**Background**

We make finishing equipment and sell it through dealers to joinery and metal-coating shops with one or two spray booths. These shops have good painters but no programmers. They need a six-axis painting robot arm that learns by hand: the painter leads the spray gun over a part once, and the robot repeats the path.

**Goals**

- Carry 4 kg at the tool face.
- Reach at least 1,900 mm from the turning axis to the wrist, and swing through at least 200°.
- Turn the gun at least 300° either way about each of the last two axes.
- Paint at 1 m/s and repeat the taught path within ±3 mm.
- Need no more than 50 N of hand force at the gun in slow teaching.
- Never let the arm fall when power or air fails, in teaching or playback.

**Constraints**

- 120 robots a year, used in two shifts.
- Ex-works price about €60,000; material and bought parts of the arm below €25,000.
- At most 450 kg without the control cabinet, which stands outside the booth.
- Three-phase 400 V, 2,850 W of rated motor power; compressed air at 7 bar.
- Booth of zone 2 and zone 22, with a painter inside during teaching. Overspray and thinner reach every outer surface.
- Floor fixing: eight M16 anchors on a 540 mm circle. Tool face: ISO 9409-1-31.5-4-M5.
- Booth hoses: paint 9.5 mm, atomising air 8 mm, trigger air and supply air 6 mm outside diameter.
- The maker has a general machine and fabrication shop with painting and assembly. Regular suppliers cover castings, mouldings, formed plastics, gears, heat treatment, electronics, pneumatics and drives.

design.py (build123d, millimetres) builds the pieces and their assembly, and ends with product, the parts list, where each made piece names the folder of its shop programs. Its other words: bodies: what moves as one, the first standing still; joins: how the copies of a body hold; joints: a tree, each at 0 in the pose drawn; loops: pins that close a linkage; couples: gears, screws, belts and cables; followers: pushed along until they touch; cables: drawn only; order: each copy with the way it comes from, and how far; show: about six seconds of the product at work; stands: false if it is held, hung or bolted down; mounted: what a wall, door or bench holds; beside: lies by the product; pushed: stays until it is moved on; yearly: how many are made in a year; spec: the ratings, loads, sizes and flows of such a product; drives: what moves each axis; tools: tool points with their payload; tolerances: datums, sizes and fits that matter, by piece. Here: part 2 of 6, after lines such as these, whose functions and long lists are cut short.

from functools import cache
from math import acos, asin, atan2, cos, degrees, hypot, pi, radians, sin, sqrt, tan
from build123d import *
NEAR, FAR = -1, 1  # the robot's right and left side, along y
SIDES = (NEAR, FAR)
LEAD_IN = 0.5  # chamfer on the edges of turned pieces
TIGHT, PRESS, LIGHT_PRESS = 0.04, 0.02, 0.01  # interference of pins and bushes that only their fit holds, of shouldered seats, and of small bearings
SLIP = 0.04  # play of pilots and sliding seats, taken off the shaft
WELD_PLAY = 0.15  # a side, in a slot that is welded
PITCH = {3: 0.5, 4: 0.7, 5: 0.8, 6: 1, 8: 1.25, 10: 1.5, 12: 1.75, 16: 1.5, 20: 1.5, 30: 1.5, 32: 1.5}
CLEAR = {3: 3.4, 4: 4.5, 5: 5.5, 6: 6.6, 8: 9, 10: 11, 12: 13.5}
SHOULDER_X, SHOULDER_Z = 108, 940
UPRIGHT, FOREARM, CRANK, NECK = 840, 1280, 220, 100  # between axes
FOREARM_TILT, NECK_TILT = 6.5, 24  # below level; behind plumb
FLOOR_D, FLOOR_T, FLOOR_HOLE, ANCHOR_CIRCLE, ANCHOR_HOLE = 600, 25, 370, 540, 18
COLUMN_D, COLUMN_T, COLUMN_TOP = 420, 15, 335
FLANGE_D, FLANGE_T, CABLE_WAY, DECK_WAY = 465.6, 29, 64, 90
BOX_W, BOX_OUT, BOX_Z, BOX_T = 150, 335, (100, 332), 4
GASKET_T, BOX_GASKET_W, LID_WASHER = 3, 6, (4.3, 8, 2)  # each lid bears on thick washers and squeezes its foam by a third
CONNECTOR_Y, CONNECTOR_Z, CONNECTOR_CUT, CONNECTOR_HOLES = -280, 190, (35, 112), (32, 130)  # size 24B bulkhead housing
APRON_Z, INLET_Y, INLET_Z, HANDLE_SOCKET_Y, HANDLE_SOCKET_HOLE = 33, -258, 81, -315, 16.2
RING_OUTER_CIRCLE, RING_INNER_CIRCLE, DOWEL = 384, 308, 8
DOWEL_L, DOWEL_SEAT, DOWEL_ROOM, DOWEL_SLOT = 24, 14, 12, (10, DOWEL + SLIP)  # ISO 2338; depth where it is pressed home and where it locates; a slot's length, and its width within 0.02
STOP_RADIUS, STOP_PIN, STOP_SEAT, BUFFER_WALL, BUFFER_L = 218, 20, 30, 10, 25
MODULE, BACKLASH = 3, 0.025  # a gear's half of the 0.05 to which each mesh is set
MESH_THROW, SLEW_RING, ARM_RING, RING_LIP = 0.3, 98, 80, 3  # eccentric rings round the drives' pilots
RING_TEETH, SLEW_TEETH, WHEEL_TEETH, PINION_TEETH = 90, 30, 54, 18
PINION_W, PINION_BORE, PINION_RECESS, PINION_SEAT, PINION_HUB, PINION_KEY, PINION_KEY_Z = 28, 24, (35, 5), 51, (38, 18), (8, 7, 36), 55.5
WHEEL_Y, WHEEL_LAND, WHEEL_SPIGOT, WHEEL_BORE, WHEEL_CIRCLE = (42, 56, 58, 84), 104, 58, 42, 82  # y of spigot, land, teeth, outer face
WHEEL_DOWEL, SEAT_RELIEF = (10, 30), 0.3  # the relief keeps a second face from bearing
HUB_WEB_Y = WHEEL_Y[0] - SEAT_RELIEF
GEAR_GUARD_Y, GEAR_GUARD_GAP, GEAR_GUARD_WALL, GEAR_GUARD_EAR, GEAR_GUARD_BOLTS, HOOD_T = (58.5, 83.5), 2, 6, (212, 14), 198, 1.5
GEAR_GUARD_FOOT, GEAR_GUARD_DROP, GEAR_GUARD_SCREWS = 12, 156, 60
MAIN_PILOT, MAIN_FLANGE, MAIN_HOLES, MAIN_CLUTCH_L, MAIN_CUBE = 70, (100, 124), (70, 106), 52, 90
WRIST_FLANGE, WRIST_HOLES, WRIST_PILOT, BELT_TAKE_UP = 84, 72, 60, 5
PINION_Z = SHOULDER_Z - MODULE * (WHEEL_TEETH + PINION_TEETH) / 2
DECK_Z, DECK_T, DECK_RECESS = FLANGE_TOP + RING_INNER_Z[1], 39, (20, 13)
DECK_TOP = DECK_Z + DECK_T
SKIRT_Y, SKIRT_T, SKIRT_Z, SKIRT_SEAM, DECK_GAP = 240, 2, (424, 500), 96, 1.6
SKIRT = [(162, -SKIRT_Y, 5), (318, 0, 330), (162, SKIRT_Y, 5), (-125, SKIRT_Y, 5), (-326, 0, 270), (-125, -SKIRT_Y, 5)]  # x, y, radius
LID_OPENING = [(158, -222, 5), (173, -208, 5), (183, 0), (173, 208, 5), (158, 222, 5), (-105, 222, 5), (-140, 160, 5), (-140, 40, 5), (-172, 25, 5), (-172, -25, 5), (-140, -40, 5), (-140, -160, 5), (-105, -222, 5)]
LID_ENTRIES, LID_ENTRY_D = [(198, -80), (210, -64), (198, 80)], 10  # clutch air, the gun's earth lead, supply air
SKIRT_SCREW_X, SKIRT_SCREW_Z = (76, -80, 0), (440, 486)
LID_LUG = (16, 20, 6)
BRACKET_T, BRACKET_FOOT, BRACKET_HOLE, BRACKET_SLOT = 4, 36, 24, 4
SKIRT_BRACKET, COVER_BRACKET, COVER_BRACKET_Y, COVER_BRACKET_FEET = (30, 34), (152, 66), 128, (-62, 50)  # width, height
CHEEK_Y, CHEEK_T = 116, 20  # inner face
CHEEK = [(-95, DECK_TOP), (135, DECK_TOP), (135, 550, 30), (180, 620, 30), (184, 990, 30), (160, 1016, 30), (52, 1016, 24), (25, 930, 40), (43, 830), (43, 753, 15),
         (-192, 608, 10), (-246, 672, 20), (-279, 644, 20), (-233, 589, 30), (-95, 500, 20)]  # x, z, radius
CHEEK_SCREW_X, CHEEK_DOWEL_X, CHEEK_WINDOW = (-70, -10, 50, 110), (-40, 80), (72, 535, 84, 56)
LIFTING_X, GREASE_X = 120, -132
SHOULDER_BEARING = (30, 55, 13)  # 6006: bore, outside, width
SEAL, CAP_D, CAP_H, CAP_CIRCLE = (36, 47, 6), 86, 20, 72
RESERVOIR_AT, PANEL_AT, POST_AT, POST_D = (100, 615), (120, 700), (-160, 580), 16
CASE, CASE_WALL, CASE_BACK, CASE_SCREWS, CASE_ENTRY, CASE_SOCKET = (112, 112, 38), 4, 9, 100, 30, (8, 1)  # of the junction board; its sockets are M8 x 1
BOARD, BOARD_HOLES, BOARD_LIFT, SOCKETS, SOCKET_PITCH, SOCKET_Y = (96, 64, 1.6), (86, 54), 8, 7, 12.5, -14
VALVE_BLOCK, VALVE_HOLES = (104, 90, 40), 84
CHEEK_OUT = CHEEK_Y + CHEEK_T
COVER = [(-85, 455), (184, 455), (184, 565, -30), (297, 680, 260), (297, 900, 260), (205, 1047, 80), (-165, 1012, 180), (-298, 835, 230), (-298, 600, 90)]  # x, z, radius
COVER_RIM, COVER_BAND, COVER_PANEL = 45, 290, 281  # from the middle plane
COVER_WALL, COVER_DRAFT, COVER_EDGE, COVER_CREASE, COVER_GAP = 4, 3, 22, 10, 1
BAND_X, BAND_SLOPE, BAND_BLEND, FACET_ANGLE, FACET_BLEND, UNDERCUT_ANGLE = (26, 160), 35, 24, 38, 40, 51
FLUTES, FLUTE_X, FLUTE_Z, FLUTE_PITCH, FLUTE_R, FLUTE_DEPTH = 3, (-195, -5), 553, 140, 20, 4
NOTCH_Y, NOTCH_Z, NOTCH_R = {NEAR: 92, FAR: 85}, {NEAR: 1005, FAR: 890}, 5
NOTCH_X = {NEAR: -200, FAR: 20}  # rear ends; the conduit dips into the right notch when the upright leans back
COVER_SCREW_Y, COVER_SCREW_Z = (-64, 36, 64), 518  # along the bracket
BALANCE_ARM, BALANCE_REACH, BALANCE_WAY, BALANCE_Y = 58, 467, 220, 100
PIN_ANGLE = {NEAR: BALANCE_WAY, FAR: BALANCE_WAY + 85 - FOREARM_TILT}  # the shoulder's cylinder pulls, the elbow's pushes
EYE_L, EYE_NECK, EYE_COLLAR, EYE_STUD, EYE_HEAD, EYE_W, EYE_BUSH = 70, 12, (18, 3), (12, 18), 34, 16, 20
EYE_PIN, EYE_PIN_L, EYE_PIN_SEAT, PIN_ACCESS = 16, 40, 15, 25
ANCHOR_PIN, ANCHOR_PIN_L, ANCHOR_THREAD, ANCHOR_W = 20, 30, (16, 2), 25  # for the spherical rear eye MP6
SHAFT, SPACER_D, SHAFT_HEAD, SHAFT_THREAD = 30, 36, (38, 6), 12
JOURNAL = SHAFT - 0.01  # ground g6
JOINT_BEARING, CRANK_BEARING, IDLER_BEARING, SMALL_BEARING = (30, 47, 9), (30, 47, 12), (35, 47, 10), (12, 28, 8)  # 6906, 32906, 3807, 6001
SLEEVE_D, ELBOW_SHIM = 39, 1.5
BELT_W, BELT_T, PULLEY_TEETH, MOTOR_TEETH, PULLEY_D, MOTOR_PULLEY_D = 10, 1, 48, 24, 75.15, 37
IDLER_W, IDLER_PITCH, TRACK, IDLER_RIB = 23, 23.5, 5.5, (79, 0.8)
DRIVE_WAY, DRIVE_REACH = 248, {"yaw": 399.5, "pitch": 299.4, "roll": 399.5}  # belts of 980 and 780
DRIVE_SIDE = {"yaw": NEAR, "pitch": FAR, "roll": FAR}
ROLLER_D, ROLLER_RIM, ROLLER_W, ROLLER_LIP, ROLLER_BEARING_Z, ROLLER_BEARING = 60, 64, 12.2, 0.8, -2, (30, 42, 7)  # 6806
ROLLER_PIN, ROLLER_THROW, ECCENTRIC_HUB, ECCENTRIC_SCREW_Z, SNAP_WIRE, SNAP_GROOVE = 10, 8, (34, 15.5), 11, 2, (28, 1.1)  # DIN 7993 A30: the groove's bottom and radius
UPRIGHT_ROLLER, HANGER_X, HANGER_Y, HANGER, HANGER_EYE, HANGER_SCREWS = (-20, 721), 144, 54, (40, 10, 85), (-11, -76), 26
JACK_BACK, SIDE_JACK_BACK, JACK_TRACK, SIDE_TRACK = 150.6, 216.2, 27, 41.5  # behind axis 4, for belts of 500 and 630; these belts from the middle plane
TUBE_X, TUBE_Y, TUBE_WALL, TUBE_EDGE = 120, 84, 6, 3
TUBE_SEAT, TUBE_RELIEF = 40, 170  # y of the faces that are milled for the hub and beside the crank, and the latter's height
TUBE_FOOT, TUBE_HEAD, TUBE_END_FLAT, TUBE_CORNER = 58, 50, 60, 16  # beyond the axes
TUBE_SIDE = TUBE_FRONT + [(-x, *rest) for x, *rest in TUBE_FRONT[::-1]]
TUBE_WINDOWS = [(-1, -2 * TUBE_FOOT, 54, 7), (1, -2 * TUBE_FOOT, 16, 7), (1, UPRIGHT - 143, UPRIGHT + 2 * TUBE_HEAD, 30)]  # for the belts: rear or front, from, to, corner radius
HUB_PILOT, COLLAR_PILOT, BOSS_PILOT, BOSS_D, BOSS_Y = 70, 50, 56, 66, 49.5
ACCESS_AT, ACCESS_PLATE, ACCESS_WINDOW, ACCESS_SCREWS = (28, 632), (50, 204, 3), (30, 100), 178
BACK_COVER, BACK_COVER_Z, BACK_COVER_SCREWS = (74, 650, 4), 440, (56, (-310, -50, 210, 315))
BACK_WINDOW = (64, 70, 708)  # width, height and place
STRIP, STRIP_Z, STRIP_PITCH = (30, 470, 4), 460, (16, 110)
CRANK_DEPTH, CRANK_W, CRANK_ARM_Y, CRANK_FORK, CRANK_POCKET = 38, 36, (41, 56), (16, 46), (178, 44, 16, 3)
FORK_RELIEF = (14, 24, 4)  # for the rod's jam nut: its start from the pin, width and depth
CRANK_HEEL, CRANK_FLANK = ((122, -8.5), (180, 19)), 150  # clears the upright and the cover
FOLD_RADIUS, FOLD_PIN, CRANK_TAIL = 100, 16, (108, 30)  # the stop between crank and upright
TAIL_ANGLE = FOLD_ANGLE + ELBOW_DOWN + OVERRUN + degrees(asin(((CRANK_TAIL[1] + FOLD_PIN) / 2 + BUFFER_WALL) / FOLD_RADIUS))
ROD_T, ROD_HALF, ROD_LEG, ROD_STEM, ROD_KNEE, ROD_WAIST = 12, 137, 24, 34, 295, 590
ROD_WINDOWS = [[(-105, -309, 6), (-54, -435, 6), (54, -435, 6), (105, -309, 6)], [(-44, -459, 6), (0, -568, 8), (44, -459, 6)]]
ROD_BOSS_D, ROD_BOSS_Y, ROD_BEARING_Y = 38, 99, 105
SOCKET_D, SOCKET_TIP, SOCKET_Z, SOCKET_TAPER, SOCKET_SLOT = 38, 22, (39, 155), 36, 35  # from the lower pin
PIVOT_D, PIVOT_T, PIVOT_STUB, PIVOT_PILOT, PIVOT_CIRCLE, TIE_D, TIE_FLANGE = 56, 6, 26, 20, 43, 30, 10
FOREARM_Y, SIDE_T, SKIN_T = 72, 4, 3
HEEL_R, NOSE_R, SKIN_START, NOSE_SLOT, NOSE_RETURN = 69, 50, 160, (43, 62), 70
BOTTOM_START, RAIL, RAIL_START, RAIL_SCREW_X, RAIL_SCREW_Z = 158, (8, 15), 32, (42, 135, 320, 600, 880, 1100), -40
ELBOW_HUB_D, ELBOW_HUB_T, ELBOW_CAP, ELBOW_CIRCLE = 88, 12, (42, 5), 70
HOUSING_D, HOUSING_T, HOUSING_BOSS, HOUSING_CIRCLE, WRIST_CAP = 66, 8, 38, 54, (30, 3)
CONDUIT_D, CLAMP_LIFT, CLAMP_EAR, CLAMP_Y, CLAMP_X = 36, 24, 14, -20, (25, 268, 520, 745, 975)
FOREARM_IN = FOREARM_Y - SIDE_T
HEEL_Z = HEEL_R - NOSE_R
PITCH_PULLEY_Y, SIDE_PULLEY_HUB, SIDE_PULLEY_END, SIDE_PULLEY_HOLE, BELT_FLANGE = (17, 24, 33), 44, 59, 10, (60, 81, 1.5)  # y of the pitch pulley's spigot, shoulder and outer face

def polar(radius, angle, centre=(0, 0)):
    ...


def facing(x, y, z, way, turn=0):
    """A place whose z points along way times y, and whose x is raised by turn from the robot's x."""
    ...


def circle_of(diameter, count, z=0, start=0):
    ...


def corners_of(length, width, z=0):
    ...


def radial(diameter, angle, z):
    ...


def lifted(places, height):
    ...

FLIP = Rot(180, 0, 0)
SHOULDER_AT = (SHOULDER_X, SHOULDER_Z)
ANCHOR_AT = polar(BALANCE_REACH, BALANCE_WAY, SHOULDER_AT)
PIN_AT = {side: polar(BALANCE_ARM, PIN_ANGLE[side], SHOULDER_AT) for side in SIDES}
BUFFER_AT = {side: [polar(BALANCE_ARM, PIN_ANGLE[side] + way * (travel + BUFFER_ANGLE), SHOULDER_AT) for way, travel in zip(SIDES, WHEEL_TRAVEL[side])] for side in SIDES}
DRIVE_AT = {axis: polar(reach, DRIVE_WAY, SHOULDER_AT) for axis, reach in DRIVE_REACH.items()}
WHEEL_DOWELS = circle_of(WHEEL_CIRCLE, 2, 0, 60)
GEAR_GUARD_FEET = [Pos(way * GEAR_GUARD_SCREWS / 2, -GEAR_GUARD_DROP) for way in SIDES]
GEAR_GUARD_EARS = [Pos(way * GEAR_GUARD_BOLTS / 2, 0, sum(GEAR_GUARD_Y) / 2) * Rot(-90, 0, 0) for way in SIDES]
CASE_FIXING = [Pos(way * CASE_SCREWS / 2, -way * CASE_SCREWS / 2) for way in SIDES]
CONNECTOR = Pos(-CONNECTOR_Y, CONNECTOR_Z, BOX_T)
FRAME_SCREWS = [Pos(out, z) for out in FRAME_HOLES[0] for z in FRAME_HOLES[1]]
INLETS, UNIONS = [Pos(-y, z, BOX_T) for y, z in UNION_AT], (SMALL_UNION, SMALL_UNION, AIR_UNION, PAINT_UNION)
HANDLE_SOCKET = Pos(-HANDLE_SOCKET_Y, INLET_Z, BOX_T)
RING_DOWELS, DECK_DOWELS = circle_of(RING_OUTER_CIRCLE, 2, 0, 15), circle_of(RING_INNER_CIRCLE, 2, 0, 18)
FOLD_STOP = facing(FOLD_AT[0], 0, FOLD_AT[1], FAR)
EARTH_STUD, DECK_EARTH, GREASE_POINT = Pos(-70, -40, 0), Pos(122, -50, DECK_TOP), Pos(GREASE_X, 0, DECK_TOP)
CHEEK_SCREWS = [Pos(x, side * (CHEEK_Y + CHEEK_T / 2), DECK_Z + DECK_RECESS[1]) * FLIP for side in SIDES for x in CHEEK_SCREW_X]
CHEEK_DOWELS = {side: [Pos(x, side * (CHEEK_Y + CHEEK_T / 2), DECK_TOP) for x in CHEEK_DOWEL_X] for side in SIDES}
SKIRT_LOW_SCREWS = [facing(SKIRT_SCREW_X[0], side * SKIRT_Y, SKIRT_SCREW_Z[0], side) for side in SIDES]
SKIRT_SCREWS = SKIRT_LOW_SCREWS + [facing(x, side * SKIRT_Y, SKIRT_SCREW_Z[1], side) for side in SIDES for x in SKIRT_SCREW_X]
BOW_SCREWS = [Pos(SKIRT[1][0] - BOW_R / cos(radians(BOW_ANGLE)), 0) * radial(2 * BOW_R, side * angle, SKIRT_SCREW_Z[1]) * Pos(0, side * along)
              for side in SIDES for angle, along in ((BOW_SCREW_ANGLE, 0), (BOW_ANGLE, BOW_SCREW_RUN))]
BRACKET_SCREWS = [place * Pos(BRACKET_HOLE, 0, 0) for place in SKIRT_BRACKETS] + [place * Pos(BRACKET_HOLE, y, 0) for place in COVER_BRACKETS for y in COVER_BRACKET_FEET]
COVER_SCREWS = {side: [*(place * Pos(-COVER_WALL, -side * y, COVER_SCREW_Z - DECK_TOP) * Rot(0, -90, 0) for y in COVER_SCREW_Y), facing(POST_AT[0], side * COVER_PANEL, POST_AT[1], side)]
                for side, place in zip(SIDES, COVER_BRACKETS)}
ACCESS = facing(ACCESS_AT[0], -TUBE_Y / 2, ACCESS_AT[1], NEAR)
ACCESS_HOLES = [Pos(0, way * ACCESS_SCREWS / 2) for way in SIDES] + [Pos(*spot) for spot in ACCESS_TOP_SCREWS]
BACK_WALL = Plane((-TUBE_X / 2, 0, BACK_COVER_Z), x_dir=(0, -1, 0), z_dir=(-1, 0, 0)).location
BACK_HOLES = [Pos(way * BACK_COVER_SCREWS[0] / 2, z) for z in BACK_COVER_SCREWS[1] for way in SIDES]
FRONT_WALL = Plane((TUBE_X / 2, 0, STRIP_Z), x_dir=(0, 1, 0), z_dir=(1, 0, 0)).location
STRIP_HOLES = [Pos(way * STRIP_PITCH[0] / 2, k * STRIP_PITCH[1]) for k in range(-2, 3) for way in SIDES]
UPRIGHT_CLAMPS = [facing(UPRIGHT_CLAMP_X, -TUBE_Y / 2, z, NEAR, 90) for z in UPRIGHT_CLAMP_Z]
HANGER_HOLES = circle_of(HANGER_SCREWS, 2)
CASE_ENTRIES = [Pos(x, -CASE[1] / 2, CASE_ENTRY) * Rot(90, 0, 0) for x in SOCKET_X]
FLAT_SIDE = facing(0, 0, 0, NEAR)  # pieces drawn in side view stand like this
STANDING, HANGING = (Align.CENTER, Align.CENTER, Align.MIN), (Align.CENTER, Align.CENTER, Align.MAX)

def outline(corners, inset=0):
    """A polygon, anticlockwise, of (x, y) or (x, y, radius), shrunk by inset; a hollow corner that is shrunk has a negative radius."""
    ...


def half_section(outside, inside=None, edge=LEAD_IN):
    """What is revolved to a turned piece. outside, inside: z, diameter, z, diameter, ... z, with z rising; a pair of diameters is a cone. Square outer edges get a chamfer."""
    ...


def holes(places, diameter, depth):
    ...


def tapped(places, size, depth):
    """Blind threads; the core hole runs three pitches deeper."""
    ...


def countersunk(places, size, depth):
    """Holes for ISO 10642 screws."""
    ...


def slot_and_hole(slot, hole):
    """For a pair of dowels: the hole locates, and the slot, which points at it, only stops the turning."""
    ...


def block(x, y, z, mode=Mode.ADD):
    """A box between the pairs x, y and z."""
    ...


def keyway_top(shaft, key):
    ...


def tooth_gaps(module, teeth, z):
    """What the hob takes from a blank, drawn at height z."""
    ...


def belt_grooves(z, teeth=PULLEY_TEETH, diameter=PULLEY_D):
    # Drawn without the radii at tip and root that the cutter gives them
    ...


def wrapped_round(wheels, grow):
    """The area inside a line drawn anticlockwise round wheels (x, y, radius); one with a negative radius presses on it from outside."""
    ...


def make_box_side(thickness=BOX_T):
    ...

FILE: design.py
def make_connector_plate():
    """The hoses and the handle's Ex ia cable pass through its apron, under the box, so that neither comes near the drives' wiring."""
    with BuildPart() as plate:
        add(make_box_side())
        extrude(outline([(COLUMN_D / 2 + 15, APRON_Z, 8), (BOX_OUT - BOX_T, APRON_Z, 8), (BOX_OUT - BOX_T, CONNECTOR_Z), (COLUMN_D / 2 + 15, CONNECTOR_Z)]), BOX_T)
        holes(lifted(FRAME_SCREWS, BOX_T), CLEAR[4], BOX_T)
        with BuildSketch(Plane(CONNECTOR)):
            RectangleRounded(*CONNECTOR_CUT, 3)
        extrude(amount=-BOX_T, mode=Mode.SUBTRACT)
        holes([CONNECTOR * place for place in corners_of(*CONNECTOR_HOLES)], 4, BOX_T)
        for inlet, (_, thread, _, _) in zip(INLETS, UNIONS):
            holes([inlet], thread + 0.5, BOX_T)
        holes([HANDLE_SOCKET], HANDLE_SOCKET_HOLE, BOX_T)
    return plate.part


# Gears of the main axes

def pinion(teeth):
    """Shrunk on over its long hub, so that the reversing torque does not work the key."""
    hub, length = PINION_HUB
    with BuildPart() as gear:
        revolve(half_section((-length, hub, 0, MODULE * (teeth + 2), PINION_W), (-length, PINION_BORE, PINION_W - PINION_RECESS[1], PINION_RECESS[0], PINION_W)))
        extrude(tooth_gaps(MODULE, teeth, 0), PINION_W, mode=Mode.SUBTRACT)
        block((0, keyway_top(PINION_BORE, PINION_KEY)), (-PINION_KEY[0] / 2, PINION_KEY[0] / 2), (-length, PINION_W), Mode.SUBTRACT)
    return gear.part


def make_slew_pinion():
    return pinion(SLEW_TEETH)


def make_arm_pinion():
    return pinion(PINION_TEETH)


def make_pinion_washer():
    with BuildPart() as washer:
        revolve(half_section((0, PINION_RECESS[0] - 1, PINION_RECESS[1])))
        countersunk([Pos(0, 0, PINION_RECESS[1])], 6, PINION_RECESS[1])
    return washer.part


def make_drive_wheel():
    """Turns the upright or the crank, and carries the balancer's pin, whose shoulder is sunk in it."""
    spigot, land, teeth, face = WHEEL_Y
    _, seat, width = CRANK_BEARING
    with BuildPart() as wheel:
        revolve(half_section((spigot, WHEEL_SPIGOT - SLIP, land, WHEEL_LAND, teeth, MODULE * (WHEEL_TEETH + 2), face), (spigot, seat - PRESS, spigot + width, WHEEL_BORE, face - width, seat - PRESS, face)))
        extrude(tooth_gaps(MODULE, WHEEL_TEETH, teeth), face - teeth, mode=Mode.SUBTRACT)
        holes(circle_of(WHEEL_CIRCLE, 6, face, 30), CLEAR[8], face - land)
        holes(circle_of(WHEEL_CIRCLE, 6, face, 30), 14, 8)
        holes(lifted(WHEEL_DOWELS, face), WHEEL_DOWEL[0], face - land)
        holes([Pos(BALANCE_ARM, 0, face)], 12, face - teeth)
        holes([Pos(BALANCE_ARM, 0, face)], EYE_PIN, EYE_PIN_SEAT)
    return wheel.part


def mesh_ring(diameter, plate):
    """Turned with a face spanner to set the backlash; the drive's screws then clamp its lip."""
    length = plate - LEAD_IN
    with BuildPart() as ring:
        revolve(half_section((0, diameter + 2 * RING_LIP - 0.5, RING_LIP, diameter - SLIP, length)))
        holes([Pos(-MESH_THROW, 0, length)], MAIN_PILOT, length)
        holes(circle_of((diameter + MAIN_PILOT) / 2, 2, length, 90), 2.5, 4)
    return ring.part


def make_slew_mesh_ring():
    return mesh_ring(SLEW_RING, FLANGE_T)


def make_arm_mesh_ring():
    return mesh_ring(ARM_RING, CHEEK_T)


WHEEL_ROOM, PINION_ROOM = (MODULE * (teeth / 2 + 1) + GEAR_GUARD_GAP for teeth in (WHEEL_TEETH, PINION_TEETH))


def make_nip_guard():
    """Surrounds a pinion and the lower half of its wheel, and fills both nips; drawn in side view from the shoulder axis."""
    low, high = GEAR_GUARD_Y
    feet = [(way * GEAR_GUARD_SCREWS / 2, -GEAR_GUARD_DROP, GEAR_GUARD_FOOT) for way in SIDES]
    with BuildPart() as guard:
        with BuildSketch(Plane.XY.offset(low)) as cradle:
            add(wrapped_round([(0, 0, WHEEL_ROOM + GEAR_GUARD_WALL), *feet], 0))
            Rectangle(GEAR_GUARD_EAR[0], 2 * GEAR_GUARD_EAR[1])
            Circle(WHEEL_ROOM, mode=Mode.SUBTRACT)
            with Locations((0, PINION_Z - SHOULDER_Z)):
                Circle(PINION_ROOM, mode=Mode.SUBTRACT)
            fillet(cradle.vertices().sort_by_distance((0, -WHEEL_ROOM))[:2], 2)
            Rectangle(2 * GEAR_GUARD_EAR[0], GEAR_GUARD_EAR[0], align=(Align.CENTER, Align.MIN), mode=Mode.SUBTRACT)
        extrude(amount=high - low)
        countersunk([place * FLIP for place in lifted(GEAR_GUARD_FEET, low)], 6, high - low)  # the crank sweeps over the screws' heads
        holes(GEAR_GUARD_EARS, 4, GEAR_GUARD_EAR[1])
    return guard.part


def make_nip_guard_spacer():
    return spacer(CLEAR[6], POST_D, CHEEK_Y - GEAR_GUARD_Y[1])


def make_wheel_hood():
    """Covers the upper half of a wheel's teeth, under the cover's notch."""
    low, high = GEAR_GUARD_Y
    with BuildPart() as hood:
        with BuildSketch(Plane.XY.offset(low)) as strap:
            Circle(WHEEL_ROOM + HOOD_T)
            Rectangle(GEAR_GUARD_EAR[0], 2 * HOOD_T)
            Circle(WHEEL_ROOM, mode=Mode.SUBTRACT)
            Rectangle(2 * GEAR_GUARD_EAR[0], GEAR_GUARD_EAR[0], align=(Align.CENTER, Align.MAX), mode=Mode.SUBTRACT)
            for height, radius in ((HOOD_T, HOOD_T), (0, 2 * HOOD_T)):
                fillet([strap.vertices().sort_by_distance((way * (WHEEL_ROOM + height), height))[0] for way in SIDES], radius)
        extrude(amount=high - low)
        holes(lifted(GEAR_GUARD_EARS, HOOD_T), CLEAR[5], HOOD_T)
    return hood.part


# Turret

def make_deck():
    with BuildPart() as deck:
        extrude(Pos(0, 0, DECK_Z) * outline(SKIRT, SKIRT_T + DECK_GAP), DECK_T)
        holes([Pos(0, 0, DECK_TOP)], DECK_WAY, DECK_T)
        holes(circle_of(RING_INNER_CIRCLE, 10, DECK_TOP), CLEAR[12], DECK_T)
        holes(lifted(CHEEK_SCREWS, DECK_RECESS[1]), CLEAR[12], DECK_T)
        holes(lifted(CHEEK_SCREWS, DECK_RECESS[1]), *DECK_RECESS)
        for pair in (*CHEEK_DOWELS.values(), [place * FLIP for place in lifted(DECK_DOWELS, DECK_Z)]):
            slot_and_hole(*pair)
        holes([Pos(STOP_RADIUS, 0, DECK_Z) * FLIP], STOP_PIN - TIGHT, STOP_SEAT)
        tapped([*BRACKET_SCREWS, DECK_EARTH], 6, 14)
        holes([GREASE_POINT], 8, 10)
        holes([GREASE_POINT], 8 - PITCH[8], DECK_T)  # leads grease to the slewing ring's teeth
        holes(BRACKET_SCREWS[:4], 6 - PITCH[6], DECK_T)  # the plate is held by these while its rim is milled
        tapped(lifted(SKIRT_LOW_SCREWS, -SKIRT_T), 5, 11)
    return deck.part

def cheek(side):
    """Drawn in side view with its outer face on top; the far one is mirrored."""
    def at(*spots):
        return [Pos(*spot, CHEEK_T) for spot in spots]

    with BuildPart() as plate:
        with BuildSketch():
            add(outline(CHEEK))
            with Locations(CHEEK_WINDOW[:2]):
                RectangleRounded(*CHEEK_WINDOW[2:], 12, mode=Mode.SUBTRACT)
            with Locations(*(Pos(*spot) * Rot(0, 0, BALANCE_WAY) for axis, spot in DRIVE_AT.items() if DRIVE_SIDE[axis] == side)):
                SlotCenterToCenter(BELT_TAKE_UP, WRIST_PILOT + 1, rotation=DRIVE_WAY - BALANCE_WAY, mode=Mode.SUBTRACT)  # the drive slides to tighten its belt
                with GridLocations(WRIST_HOLES, WRIST_HOLES, 2, 2):
                    Circle((5 + BELT_TAKE_UP) / 2, mode=Mode.SUBTRACT)
        extrude(amount=CHEEK_T)
        holes(at(SHOULDER_AT), SEAL[1], CHEEK_T)
        holes(at(SHOULDER_AT), *SHOULDER_BEARING[1:])
        holes(at((SHOULDER_X + MESH_THROW, PINION_Z)), ARM_RING, CHEEK_T)
        holes(at((SHOULDER_X + MESH_THROW, PINION_Z)), ARM_RING + 2 * RING_LIP, RING_LIP)
        chamfer(plate.edges().filter_by(GeomType.CIRCLE).group_by(Axis.Z)[-1].filter_by(lambda e: e.is_closed and 2 * e.radius > SEAL[1]), LEAD_IN)
        holes(at(PIN_AT[side]), PIN_ACCESS, CHEEK_T)  # the balancer's pin goes in here
        holes([Pos(*SHOULDER_AT) * place for place in circle_of(CAP_CIRCLE, 4, CHEEK_T)], 5, CHEEK_T)
        holes([Pos(SHOULDER_X, PINION_Z) * place for place in corners_of(*MAIN_HOLES[::-1], CHEEK_T)], 8, CHEEK_T)
        holes(at(*BUFFER_AT[side]), STOP_PIN - TIGHT, CHEEK_T)
        holes([Pos(*SHOULDER_AT, CHEEK_T) * place for place in GEAR_GUARD_FEET], 6, CHEEK_T)
        holes(at(POST_AT), 8, CHEEK_T)
        holes(at(ANCHOR_AT), ANCHOR_THREAD[0], CHEEK_T)
        holes(at(RESERVOIR_AT), CLEAR[8], CHEEK_T)
        fixing, size = (circle_of(VALVE_HOLES, 2), 5) if side == NEAR else (CASE_FIXING, CLEAR[5])
        holes([Pos(*PANEL_AT, CHEEK_T) * place for place in fixing], size, CHEEK_T)
        tapped([Pos(LIFTING_X, max(z for _, z, *_ in CHEEK), CHEEK_T / 2) * Rot(-90, 0, 0)], 12, 24)  # for a DIN 580 eye bolt, to lift the robot
        tapped([Pos(x, DECK_TOP, CHEEK_T / 2) * Rot(90, 0, 0) for x in CHEEK_SCREW_X], 12, 27)
        holes([Pos(x, DECK_TOP, CHEEK_T / 2) * Rot(90, 0, 0) for x in CHEEK_DOWEL_X], DOWEL, DOWEL_SEAT)
        if side == FAR:
            mirror(about=Plane.XY, mode=Mode.REPLACE)
    return plate.part


def make_right_cheek():
    return cheek(NEAR)


def make_left_cheek():
    return cheek(FAR)


def skirt(keep):
    with BuildPart() as band:
        with BuildSketch(Plane.XY.offset(SKIRT_Z[0])):
            add(outline(SKIRT))
            add(outline(SKIRT, SKIRT_T), mode=Mode.SUBTRACT)
        extrude(amount=SKIRT_Z[1] - SKIRT_Z[0])
        holes(lifted(SKIRT_SCREWS + BOW_SCREWS, 1), CLEAR[6], SKIRT_T + 2)
        split(bisect_by=Plane.YZ.offset(SKIRT_SEAM), keep=keep)
    return band.part


def make_front_skirt():
    return skirt(Keep.TOP)


def make_rear_skirt():
    return skirt(Keep.BOTTOM)


def make_skirt_lid():
    with BuildPart() as lid:
        extrude(outline(SKIRT, SKIRT_T), SKIRT_T)
        extrude(outline(LID_OPENING), SKIRT_T, mode=Mode.SUBTRACT)
        holes([Pos(*spot, SKIRT_T) for spot in LID_ENTRIES], LID_ENTRY_D, SKIRT_T)
    return lid.part


def make_lid_lug():
    """Welded under the lid for a screw of the front skirt; x points down."""
    width, height, thickness = LID_LUG
    top = SKIRT_SCREW_Z[1] - SKIRT_Z[1] + SKIRT_T
    with BuildPart() as lug:
        block((top, top + height), (-width / 2, width / 2), (0, thickness))
        holes([Pos(0, 0, thickness)], 5, thickness)
    return lug.part


def bracket_path(height):
    return [(0, height), (0, 0, 2 * BRACKET_T), (BRACKET_FOOT, 0)]


def angle_bracket(width, height, feet, screws, screw_z):
    section = [*bracket_path(height), (BRACKET_FOOT, BRACKET_T), (BRACKET_T, BRACKET_T, BRACKET_T), (BRACKET_T, height)]
    with BuildPart() as bracket:
        extrude(Plane.XZ * outline(section), width / 2, both=True)
        with BuildSketch():  # the bracket slides out to the wall that it holds
            with Locations(*((BRACKET_HOLE, y) for y in feet)):
                SlotCenterToCenter(BRACKET_SLOT, CLEAR[6])
        extrude(amount=BRACKET_T, mode=Mode.SUBTRACT)
        holes([Pos(0, y, screw_z - DECK_TOP) * Rot(0, -90, 0) for y in screws], 5, BRACKET_T)
    return bracket.part


def make_skirt_bracket():
    return angle_bracket(*SKIRT_BRACKET, [0], [0], SKIRT_SCREW_Z[1])


def make_cover_bracket():
    """Tapped for either side."""
    return angle_bracket(*COVER_BRACKET, COVER_BRACKET_FEET, {side * y for side in SIDES for y in COVER_SCREW_Y}, COVER_SCREW_Z)


def make_cover_post():
    length = COVER_PANEL - COVER_WALL - CHEEK_OUT
    with BuildPart() as post:
        revolve(half_section((-16, 8, -3, 6, 0, POST_D, length)))
        tapped([Pos(0, 0, length)], 5, 12)
        holes([radial(POST_D, 90, length - 30)], 6, POST_D)  # for a tommy bar
    return post.part


def cover_drum(height, inset):
    """The covers' drafted outline up to that height, with the front facet, the slope down to the skirt, and rounded edges."""
    facet = Plane((BAND_X[1], 0, COVER_BAND), z_dir=(sin(radians(FACET_ANGLE)), 0, cos(radians(FACET_ANGLE)))).offset(-inset)
    undercut = Plane((0, SKIRT_Z[1], SKIRT_Y), z_dir=(0, -sin(radians(UNDERCUT_ANGLE)), cos(radians(UNDERCUT_ANGLE)))).offset(-inset)
    with BuildPart() as drum:
        extrude(outline(COVER, inset - COVER_RIM * tan(radians(COVER_DRAFT))), height - inset, taper=COVER_DRAFT)
        split(bisect_by=facet, keep=Keep.BOTTOM)
        fillet(drum.faces().sort_by(Axis.Z)[-1].edges().filter_by(Axis.Y).sort_by(SortBy.LENGTH)[-1], FACET_BLEND - inset)
        crown = [edge for face in drum.faces() if face.normal_at().Z > 0.5 for edge in face.edges()]
        fillet([edge for edge in crown if sum(edge.is_same(other) for other in crown) == 1 and edge.center().Y > SKIRT_Z[1] - 20], COVER_EDGE - inset)
        split(bisect_by=undercut, keep=Keep.BOTTOM)
        fillet(drum.faces().filter_by(undercut)[0].edges(), COVER_CREASE - inset)
    return drum.part


@cache
def cover_body(inset):
    """The skin of the right cover, or what lies inset under it; drawn in side view."""
    step = Plane((BAND_X[0], 0, COVER_BAND), z_dir=(-sin(radians(BAND_SLOPE)), 0, cos(radians(BAND_SLOPE)))).offset(-inset)
    crest = (BAND_X[0], COVER_BAND + 0.1)
    under_crest = [(-FLOOR_D, 0), (FLOOR_D, 0), (FLOOR_D, crest[1]), (*crest, BAND_BLEND), polar(-BAND_BLEND / 2, BAND_SLOPE, crest), (-FLOOR_D, COVER_BAND)]
    with BuildPart() as body:
        add(cover_drum(COVER_PANEL, inset))
        for k in range(FLUTES):
            centre = (sum(FLUTE_X) / 2, FLUTE_Z + k * FLUTE_PITCH, COVER_PANEL + FLUTE_R - FLUTE_DEPTH)
            with BuildSketch(Plane(centre, x_dir=(1, 0, 0), z_dir=(0, -1, 0))):
                SlotCenterToCenter(FLUTE_X[1] - FLUTE_X[0], 2 * (FLUTE_R + inset))
                split(bisect_by=Plane.ZX)
            revolve(axis=Axis(centre, (1, 0, 0)), mode=Mode.SUBTRACT)
        split(bisect_by=step, keep=Keep.TOP)
        add(cover_drum(COVER_BAND, inset).split(step, Keep.BOTTOM))
        extrude(Plane.XZ * outline(under_crest, inset), -2 * FLOOR_D, mode=Mode.INTERSECT)
    return body.part


def cover(side):
    """Open toward the middle and below."""
    with BuildPart() as shell:
        add(cover_body(0))
        add(cover_body(COVER_WALL), mode=Mode.SUBTRACT)
        split(bisect_by=Plane.XY.offset(COVER_RIM))
        split(bisect_by=Plane((0, SKIRT_Z[1] + COVER_GAP, 0), z_dir=(0, 1, 0)))
        with BuildPart(mode=Mode.SUBTRACT) as notch:  # room for the upright's conduit, or for the crank
            for x, z in (((NOTCH_X[side], SHOULDER_X), SHOULDER_Z), ((SHOULDER_X, FLOOR_D), NOTCH_Z[side])):
                block(x, (z, SHOULDER_Z + FLOOR_D), (0, NOTCH_Y[side]))
            fillet(notch.edges().group_by(Axis.Z)[-1], NOTCH_R)
        holes([FLAT_SIDE.inverse() * place for place in lifted(COVER_SCREWS[NEAR], 1)], CLEAR[6], COVER_WALL + 2)
        if side == FAR:
            mirror(about=Plane.XY, mode=Mode.REPLACE)
    return shell.part


def make_right_cover():
    return cover(NEAR)


def make_left_cover():
    return cover(FAR)


def case_room():
    """Leaves a boss in each corner."""
    length, width, _ = CASE
    with BuildSketch() as room:
        Rectangle(length - 2 * CASE_WALL, width - 24)
        Rectangle(length - 24, width - 2 * CASE_WALL)
        fillet(room.vertices().filter_by(lambda v: max(abs(v.X), abs(v.Y)) > length / 2 - 2 * CASE_WALL), 6.5)
    return room.sketch


def make_board_case():
    """Tight to IP65, as Ex ec and tc ask: every screw hole is blind, and sealed sockets take the leads."""
    length, width, height = CASE
    with BuildPart() as case:
        with BuildSketch():
            RectangleRounded(length, width, 6)
        extrude(amount=height)
        extrude(Pos(0, 0, CASE_BACK) * case_room(), height, mode=Mode.SUBTRACT)
        tapped(corners_of(CASE_SCREWS, CASE_SCREWS, height), 4, 10)
        tapped(corners_of(*BOARD_HOLES, CASE_BACK), 3, 6)
        tapped([place * FLIP for place in CASE_FIXING], 5, 12)
        holes(CASE_ENTRIES, CASE_SOCKET[0], 2 * CASE_WALL)
    return case.part


def make_case_gasket():
    """Passes inside the lid's screws and their washers."""
    relief = LID_WASHER[1] / 2 + 0.2
    with BuildPart() as gasket:
        with BuildSketch():
            Rectangle(*CASE[:2])
            add(case_room(), mode=Mode.SUBTRACT)
            with GridLocations(CASE_SCREWS + 2 * relief, CASE_SCREWS + 2 * relief, 2, 2):
                RectangleRounded(4 * relief, 4 * relief, relief, mode=Mode.SUBTRACT)
        extrude(amount=GASKET_T)
    return gasket.part


def make_case_lid():
    with BuildPart() as lid:
        with BuildSketch():
            RectangleRounded(*CASE[:2], 6)
        extrude(amount=SKIN_T)
        holes(corners_of(CASE_SCREWS, CASE_SCREWS, SKIN_T), CLEAR[4], SKIN_T)
    return lid.part


def make_junction_board():
    with BuildPart() as board:
        Box(*BOARD, align=STANDING)
        holes(corners_of(*BOARD_HOLES, BOARD[2]), 3.2, BOARD[2])
    return board.part


# Shoulder

BEARING_Y, SHAFT_END = CHEEK_OUT - SHOULDER_BEARING[2], CHEEK_OUT
IDLER_FACE, SLEEVE_END = IDLER_BEARING[2] / 2, IDLER_PITCH + IDLER_W / 2


def make_shoulder_shaft():
    """Headed at the right; M30 x 1.5 for the locknut at the left."""
    with BuildPart() as shaft:
        revolve(half_section((-SHAFT_END - SHAFT_HEAD[1], SHAFT_HEAD[0], -SHAFT_END, JOURNAL, SHAFT_END - 4, SHAFT - 2.6, SHAFT_END - 1, SHAFT, SHAFT_END + SHAFT_THREAD)))
        holes([FLIP * place for place in circle_of(28, 2, SHAFT_END + SHAFT_HEAD[1])], 4, 4)  # a face spanner holds it against the nut
    return shaft.part


def make_shoulder_cap():
    with BuildPart() as cap:
        revolve(half_section((0, CAP_D, 6, SHOULDER_BEARING[1] + 4, CAP_H), (0, SHOULDER_BEARING[1] - 4, CAP_H - 3, 0, CAP_H)))
        holes(circle_of(CAP_CIRCLE, 4, 6), CLEAR[5], 6)
    return cap.part


def spacer(bore, diameter, length):
    with BuildPart() as sleeve:
        revolve(half_section((0, diameter, length), (0, bore + 0.1, length), 0.3))
    return sleeve.part


def make_idler_sleeve():
    """Carries three idlers as one cartridge, through which the joint's shaft is pushed. It is 2 mm shorter than the tube is wide inside, and bears on turned faces only."""
    with BuildPart() as sleeve:
        revolve(half_section((-SLEEVE_END, SLEEVE_D, -IDLER_PITCH - IDLER_FACE, IDLER_BEARING[0], SLEEVE_END), (-SLEEVE_END, SHAFT + SLIP, SLEEVE_END)))
    return sleeve.part


def make_sleeve_collar():
    length = SLEEVE_END - IDLER_PITCH - IDLER_FACE
    with BuildPart() as collar:
        revolve(half_section((0, SLEEVE_D, length), (0, IDLER_BEARING[0] - TIGHT, length), 0.3))
    return collar.part


def make_idler_spacer():
    return spacer(IDLER_BEARING[0], SLEEVE_D, IDLER_PITCH - IDLER_BEARING[2])


def make_wall_spacer():
    return spacer(SHAFT, SPACER_D, BOSS_Y - JOINT_BEARING[2] - SLEEVE_END)


def make_collar_bush():
    """Slides in the shoulder collar until it meets the idler sleeve, whatever the tube's width."""
    with BuildPart() as bush:
        revolve(half_section((SLEEVE_END, SPACER_D - PRESS, WHEEL_Y[0]), (SLEEVE_END, SHAFT, WHEEL_Y[0]), 0.3))
    return bush.part


def make_elbow_shim():
    """Ground to suit the gap that is measured between the welded forearm's hub and the elbow bearing."""
    with BuildPart() as shim:
        revolve(half_section((0, SPACER_D, ELBOW_SHIM), (0, SHAFT + 0.2, ELBOW_SHIM), 0))
    return shim.part


def make_hub_spacer():
    """Its head is pressed flush into the right wheel's outer seat, and takes the forces of teeth and balancer straight to the shaft. The bore is reamed back to H7 after pressing."""
    (_, seat, width), face = CRANK_BEARING, WHEEL_Y[3]
    with BuildPart() as sleeve:
        revolve(half_section((HUB_WEB_Y, SPACER_D, face - width + SEAT_RELIEF, seat, face), (HUB_WEB_Y, SHAFT, face)))
    return sleeve.part


def make_crank_spacer():
    """Faced to suit the wheel, so that its two taper rollers, back to back, run without play."""
    return spacer(SHAFT, SPACER_D, WHEEL_Y[3] - WHEEL_Y[0] - 2 * CRANK_BEARING[2])


def make_cheek_spacer():
    return spacer(SHAFT, SPACER_D, BEARING_Y - WHEEL_Y[3])


def make_eye_spacer():
    return spacer(EYE_PIN, 24, CHEEK_Y - BALANCE_Y - EYE_W / 2)


def make_anchor_spacer():
    return spacer(ANCHOR_PIN, 28, CHEEK_Y - BALANCE_Y - ANCHOR_W / 2)


def eye_blank():
    """The slim neck passes the shoulder shaft when the forearm is right up."""
    (stud, length), (collar, thickness), half = EYE_STUD, EYE_COLLAR, EYE_HEAD / 2
    with BuildPart() as blank:
        Sphere(half)
        split(bisect_by=Plane.XY.offset(half - 1), keep=Keep.BOTTOM)
        revolve(half_section((-EYE_L - length, stud, -EYE_L - 3, stud - 2.6, -EYE_L, collar, thickness - EYE_L, EYE_NECK, 0)))
    return blank.part


def make_balance_eye():
    """Screws into the cylinder's rod, along -z."""
    with BuildPart() as eye:
        add(eye_blank())
        Box(EYE_W, EYE_HEAD + 2, 4 * EYE_L, mode=Mode.INTERSECT)
        holes([radial(EYE_W, 0, 0)], EYE_BUSH, EYE_W)
    return eye.part


def make_idler():
    """Carries two belts past a joint, each between the middle rib and a flange."""
    half, (rim, rib), seat = IDLER_W / 2, IDLER_RIB, BELT_FLANGE[0]
    with BuildPart() as idler:
        revolve(half_section((-half, seat, rib - half, PULLEY_D, -rib / 2, rim, rib / 2, PULLEY_D, half - rib, seat, half), (-half, WHEEL_BORE + 1, -IDLER_FACE, IDLER_BEARING[1] - PRESS, half), 0.3))
        for start in (rib - half, rib / 2):
            extrude(belt_grooves(start), half - 1.5 * rib, mode=Mode.SUBTRACT)
    return idler.part


def make_idler_flange():
    """Bonded to the idler's face."""
    with BuildPart() as flange:
        Cylinder(IDLER_RIB[0] / 2, IDLER_RIB[1], align=STANDING)
        holes([Pos(0, 0, IDLER_RIB[1])], BELT_FLANGE[0] + 0.2, IDLER_RIB[1])
    return flange.part


# Upright

def make_upright_tube():
    x, y, top = TUBE_X / 2, TUBE_Y / 2, UPRIGHT + TUBE_HEAD
    with BuildPart() as tube:
        with BuildSketch(Plane.XY.offset(-TUBE_FOOT)):
            RectangleRounded(TUBE_X, TUBE_Y, TUBE_EDGE)
            Rectangle(TUBE_X - 2 * TUBE_WALL, TUBE_Y - 2 * TUBE_WALL, mode=Mode.SUBTRACT)
        extrude(amount=top + TUBE_FOOT)
        extrude(Plane.XZ * outline(TUBE_SIDE), TUBE_Y, both=True, mode=Mode.INTERSECT)
        for way, low, high, radius in TUBE_WINDOWS:
            with BuildSketch(Plane.YZ):
                with Locations((0, (low + high) / 2)):
                    RectangleRounded(TUBE_Y - 2 * TUBE_WALL - 1, high - low, radius)
            extrude(amount=way * x, mode=Mode.SUBTRACT)
        with BuildSketch(Plane(ACCESS)):
            RectangleRounded(*ACCESS_WINDOW, 10)
        extrude(amount=-TUBE_WALL, mode=Mode.SUBTRACT)
        block((-x, x), (TUBE_SEAT, y), (-TUBE_FOOT, TUBE_RELIEF), Mode.SUBTRACT)
        holes([facing(0, -y, 0, NEAR)], WHEEL_LAND + 2 * WELD_PLAY, y - TUBE_SEAT)
        holes([facing(0, -y, 0, NEAR)], HUB_PILOT, TUBE_WALL)
        holes([facing(0, y, 0, FAR)], COLLAR_PILOT, TUBE_WALL)
        holes([facing(0, y, UPRIGHT, FAR)], BOSS_PILOT, TUBE_Y)
        with BuildSketch(Plane(BACK_WALL)):
            with Locations((0, BACK_WINDOW[2] - BACK_COVER_Z)):
                RectangleRounded(*BACK_WINDOW[:2], 10)
        extrude(amount=-TUBE_WALL, mode=Mode.SUBTRACT)
        for side, size in zip(SIDES, (6.2, ROLLER_PIN)):
            holes([facing(UPRIGHT_ROLLER[0], side * y, UPRIGHT_ROLLER[1], side)], size, TUBE_WALL)
        holes([FOLD_STOP * Pos(0, 0, y)], FOLD_PIN, TUBE_WALL)
        holes([FOLD_STOP * FLIP * Pos(0, 0, y)], 8.2, TUBE_WALL)
        holes([*(BACK_WALL * place for place in BACK_HOLES), *(ACCESS * place for place in ACCESS_HOLES)], 4, TUBE_WALL)
        holes([place * Pos(CLAMP_EAR, 0, 0) for place in UPRIGHT_CLAMPS], 4, TUBE_WALL)
        holes([FRONT_WALL * place for place in STRIP_HOLES], CLEAR[4], TUBE_WALL)
    return tube.part


def make_shoulder_hub():
    """Its nose stands proud of the tube's wall, and alone places the upright along the shaft."""
    inner, outer = TUBE_Y / 2 - TUBE_WALL, TUBE_SEAT
    with BuildPart() as hub:
        revolve(half_section((SLEEVE_END, SLEEVE_D, inner, HUB_PILOT - 0.1, outer, WHEEL_LAND, WHEEL_Y[1]), (SLEEVE_END, SHAFT, HUB_WEB_Y, WHEEL_SPIGOT, WHEEL_Y[1])))
        holes(circle_of(WHEEL_CIRCLE, 6, WHEEL_Y[1], 30), 8, WHEEL_Y[1] - outer)
        holes(lifted(WHEEL_DOWELS, WHEEL_Y[1]), WHEEL_DOWEL[0], WHEEL_Y[1] - outer)
    return hub.part


def make_shoulder_collar():
    """Its weld is dressed flush, to clear the crank's bearing."""
    inner, outer = TUBE_Y / 2 - TUBE_WALL, TUBE_SEAT
    with BuildPart() as collar:
        revolve(half_section((inner, COLLAR_PILOT - 0.1, outer + 1), (inner, SPACER_D, outer + 1)))
    return collar.part


def make_elbow_boss(stock=0):
    inner, outer, face = TUBE_Y / 2 - TUBE_WALL, TUBE_Y / 2, BOSS_Y + stock
    with BuildPart() as boss:
        revolve(half_section((inner, BOSS_PILOT - 0.1, outer, BOSS_D, face), (inner, WHEEL_BORE + 1, face - JOINT_BEARING[2], JOINT_BEARING[1] - PRESS, face), 0))
        rims = boss.edges().filter_by(GeomType.CIRCLE).group_by(Axis.Z)
        chamfer([*rims[0], rims[-1].sort_by(SortBy.RADIUS)[0]], LEAD_IN)
    return boss.part


def make_access_plate():
    with BuildPart() as plate:
        with BuildSketch():
            RectangleRounded(*ACCESS_PLATE[:2], 4)
        extrude(amount=ACCESS_PLATE[2])
        holes(lifted(ACCESS_HOLES, ACCESS_PLATE[2]), CLEAR[4], ACCESS_PLATE[2])
    return plate.part


def make_back_cover():
    """Lies along the upright's back, over the window through which its rollers go in and its belts are tightened."""
    with BuildPart() as plate:
        with BuildSketch():
            RectangleRounded(*BACK_COVER[:2], 4)
        extrude(amount=BACK_COVER[2])
        holes(lifted(BACK_HOLES, BACK_COVER[2]), CLEAR[4], BACK_COVER[2])
    return plate.part


def make_fold_stop():
    """Crosses the upright and carries the buffer that the crank's arm meets from the front, and its tail from behind."""
    foot = TUBE_WALL - TUBE_Y / 2
    with BuildPart() as pin:
        revolve(half_section((foot, FOLD_PIN - SLIP, CRANK_ARM_Y[1])))
        tapped([Pos(0, 0, foot) * FLIP], 8, 19)
    return pin.part


def make_wear_strip():
    """Lines the front wall, where a slack belt would rub."""
    with BuildPart() as strip:
        with BuildSketch():
            RectangleRounded(*STRIP[:2], 4)
        extrude(amount=STRIP[2])
        holes(lifted(STRIP_HOLES, STRIP[2]), 4, STRIP[2])
    return strip.part


def make_belt_roller():
    """Tightens and guides one belt."""
    half, seat = ROLLER_W / 2, ROLLER_BEARING[1]
    with BuildPart() as wheel:
        revolve(half_section((-half, ROLLER_RIM, ROLLER_LIP - half, ROLLER_D, half - ROLLER_LIP, ROLLER_RIM, half), (-half, seat - 3, ROLLER_BEARING_Z, seat - PRESS, half), 0.3))
    return wheel.part

def make_roller_eccentric():
    """Turns on the roller pin and is locked by a set screw, from whichever side a key reaches; the bearing slides on, between hub and snap ring."""
    (bore, _, width), (hub, top), (bottom, groove) = ROLLER_BEARING, ECCENTRIC_HUB, SNAP_GROOVE
    end = -ROLLER_W / 2
    with BuildPart() as eccentric:
        revolve(half_section((end, bore - PRESS, ROLLER_BEARING_Z + width, hub, top), edge=0.3))
        with Locations((0, 0, ROLLER_BEARING_Z - groove)):
            Torus(bottom / 2 + groove, groove, mode=Mode.SUBTRACT)
        holes([Pos(-ROLLER_THROW, 0, top)], ROLLER_PIN, top - end)
        holes([facing(-ROLLER_THROW, hub / 2, ECCENTRIC_SCREW_Z, FAR)], 5, hub)
        holes([radial(hub, angle, ECCENTRIC_SCREW_Z) for angle in (-60, 0, 60)], 4, 6)  # for a tommy bar
    return eccentric.part


def tapped_pin(diameter, half, size, depth):
    with BuildPart() as pin:
        revolve(half_section((-half, diameter, half)))
        tapped([Pos(0, 0, half), FLIP * Pos(0, 0, half)], size, depth)
    return pin.part


def make_upright_roller_pin():
    """Goes in through the left wall, when belts and rollers are in the tube, and is screwed to the right one."""
    foot = TUBE_Y / 2 - TUBE_WALL
    with BuildPart() as pin:
        revolve(half_section((-TUBE_Y / 2, ROLLER_PIN - PRESS, foot)))
        tapped([Pos(0, 0, foot)], 6, 14)
    return pin.part


def make_forearm_roller_pin():
    return tapped_pin(ROLLER_PIN - PRESS, HANGER_Y, 6, 14)


def make_roller_hanger():
    """Hangs the forearm's roller pin from its top, over the belts; its foot stands forward, in the line of their thrust."""
    with BuildPart() as hanger:
        Box(*HANGER, align=HANGING)
        holes([facing(HANGER_EYE[0], HANGER[1] / 2, HANGER_EYE[1], FAR)], CLEAR[6], HANGER[1])
        tapped(HANGER_HOLES, 4, 11)
    return hanger.part


# Crank and push rod

def make_crank():
    """Drawn in side view: the hub lies left of the upright, the fork in the middle plane."""
    half, (inner, outer), (heel, toe) = CRANK_DEPTH / 2, CRANK_ARM_Y, CRANK_HEEL
    run = outer - CRANK_W / 2
    with BuildPart() as crank:
        with BuildSketch(Plane.XY.offset(-outer)) as arm:
            Circle(WHEEL_LAND / 2)
            Rectangle(CRANK, CRANK_DEPTH, align=(Align.MIN, Align.CENTER))
            fillet(arm.vertices().filter_by_position(Axis.X, 1, WHEEL_LAND / 2), 60)
            RectangleRounded(*CRANK_TAIL, 5, rotation=TAIL_ANGLE, align=(Align.MIN, Align.CENTER))
            fillet(arm.vertices().sort_by_distance(polar(WHEEL_LAND / 2, TAIL_ANGLE))[:2], 20)
        extrude(amount=outer - inner)
        with BuildSketch(Plane.XY.offset(-outer)):
            Polygon((heel[0], -half), (CRANK, -half), (CRANK, half), toe, heel, align=None)
            with Locations((CRANK, 0)):
                Circle(half)
        extrude(amount=outer + CRANK_W / 2)
        flank = [(CRANK_FLANK, -outer), (2 * CRANK, -outer), (2 * CRANK, -CRANK_W / 2), (CRANK_FLANK + run, -CRANK_W / 2, 10)]
        extrude(Plane.XZ * outline(flank), CRANK_DEPTH, both=True, mode=Mode.SUBTRACT)
        with BuildSketch(Plane.XZ):
            with Locations((CRANK, 0)):
                RectangleRounded(2 * CRANK_FORK[1], CRANK_FORK[0] + 0.1, 6.5)
        extrude(amount=CRANK_DEPTH, both=True, mode=Mode.SUBTRACT)
        with BuildSketch(Plane.XZ.offset(-half)):
            with Locations((CRANK - FORK_RELIEF[0], 0)):
                RectangleRounded(CRANK_FORK[1] - FORK_RELIEF[0], FORK_RELIEF[1], 6.5, align=(Align.MAX, Align.CENTER))
        extrude(amount=FORK_RELIEF[2], mode=Mode.SUBTRACT)
        with BuildSketch(Plane.XY.offset(CRANK_W / 2)):
            with Locations((CRANK_POCKET[0], 0)):
                SlotOverall(*CRANK_POCKET[1:3])
        extrude(amount=-CRANK_POCKET[3], mode=Mode.SUBTRACT)
        holes([Pos(CRANK, 0, CRANK_W / 2)], 12, CRANK_W)
        holes([Pos(0, 0, -inner)], WHEEL_SPIGOT, outer - inner)
        holes(circle_of(WHEEL_CIRCLE, 6, -inner, PIN_ANGLE[FAR] + FOREARM_TILT + 30), 8, outer - inner)
        holes([Rot(0, 0, PIN_ANGLE[FAR] + FOREARM_TILT) * FLIP * place for place in lifted(WHEEL_DOWELS, outer)], WHEEL_DOWEL[0], outer - inner)
    return crank.part


def make_push_rod():
    """The fork, seen from the front, hanging from the upper pins."""
    inner, foot, crotch = ROD_HALF - ROD_LEG, UPRIGHT - SOCKET_Z[1] + SOCKET_SLOT, ROD_KNEE - 10
    half = [(ROD_STEM / 2, -foot), (ROD_STEM / 2, -ROD_WAIST, 100), (ROD_HALF, -ROD_KNEE, 60), (ROD_HALF, -ROD_BOSS_D / 2 + 2), (inner, -ROD_BOSS_D / 2 + 2), (inner, -crotch, 8)]
    with BuildPart() as rod:
        extrude(outline(half + [(-x, *rest) for x, *rest in half[::-1]]), ROD_T)
        for window in ROD_WINDOWS:
            extrude(outline(window), ROD_T, mode=Mode.SUBTRACT)
    return rod.part


def make_rod_boss():
    with BuildPart() as boss:
        revolve(half_section((ROD_BOSS_Y, ROD_BOSS_D, ROD_HALF), (ROD_BOSS_Y, SMALL_BEARING[1] - 4, ROD_BEARING_Y, SMALL_BEARING[1] - LIGHT_PRESS, ROD_HALF)))
        split(bisect_by=Plane.YZ.offset(ROD_BOSS_D / 2 - 2), keep=Keep.BOTTOM)  # the leg is welded to this flat
    return boss.part


def make_rod_socket():
    low, high = SOCKET_Z
    with BuildPart() as socket:
        revolve(half_section((low, (SOCKET_TIP, SOCKET_D), low + SOCKET_TAPER, SOCKET_D, high)))
        block((-ROD_T / 2 - WELD_PLAY, ROD_T / 2 + WELD_PLAY), (-SOCKET_D, SOCKET_D), (high - SOCKET_SLOT, high), Mode.SUBTRACT)
        tapped([Pos(0, 0, low) * FLIP], 12, 26)
    return socket.part


def make_rod_pivot():
    end = ROD_BOSS_Y - 1
    with BuildPart() as pivot:
        revolve(half_section((FOREARM_IN - 4, PIVOT_PILOT - SLIP, FOREARM_Y, PIVOT_D, FOREARM_Y + PIVOT_T, PIVOT_STUB, end)))
        tapped([Pos(0, 0, end)], 10, 18)
        holes(circle_of(PIVOT_CIRCLE, 6, FOREARM_Y + PIVOT_T), CLEAR[5], PIVOT_T)
    return pivot.part


def make_forearm_tie():
    """Joins the forearm's sides between the rod pivots."""
    with BuildPart() as tie:
        revolve(half_section((-FOREARM_IN, PIVOT_D, FOREARM_IN), (-FOREARM_IN, PIVOT_PILOT, TIE_FLANGE - FOREARM_IN, PIVOT_PILOT - 2, FOREARM_IN - TIE_FLANGE, PIVOT_PILOT, FOREARM_IN)))
        revolve(half_section((TIE_FLANGE - FOREARM_IN, PIVOT_D, FOREARM_IN - TIE_FLANGE), (TIE_FLANGE - FOREARM_IN, TIE_D, FOREARM_IN - TIE_FLANGE), 0), mode=Mode.SUBTRACT)
        holes(circle_of(PIVOT_CIRCLE, 6, FOREARM_IN), 5, 2 * FOREARM_IN)
    return tie.part


# Forearm

FOREARM_ENDS = [(0, HEEL_Z, HEEL_R), (FOREARM, 0, NOSE_R)]


def make_forearm_side():
    with BuildPart() as side:
        with BuildSketch():
            add(wrapped_round(FOREARM_ENDS, 0))
            with Locations((FOREARM - JACK_BACK, 0), (FOREARM - SIDE_JACK_BACK, 0)):  # each jack pin slides back to tighten its short belts to 200 N
                SlotCenterToCenter(BELT_TAKE_UP / 2, CLEAR[8], mode=Mode.SUBTRACT)
        extrude(amount=SIDE_T)
        for x, pilot, screws, size in ((0, ELBOW_CAP[0], circle_of(ELBOW_CIRCLE, 3, 0, 90), 8), (CRANK, PIVOT_PILOT, circle_of(PIVOT_CIRCLE, 6), 5), (FOREARM, HOUSING_BOSS, circle_of(HOUSING_CIRCLE, 6), 4)):
            holes([Pos(x, 0, SIDE_T)], pilot, SIDE_T)
            holes([Pos(x, 0, SIDE_T) * place for place in screws], CLEAR[size], SIDE_T)
        holes([Pos(x, RAIL_SCREW_Z, SIDE_T) for x in RAIL_SCREW_X], CLEAR[5], SIDE_T)
    return side.part
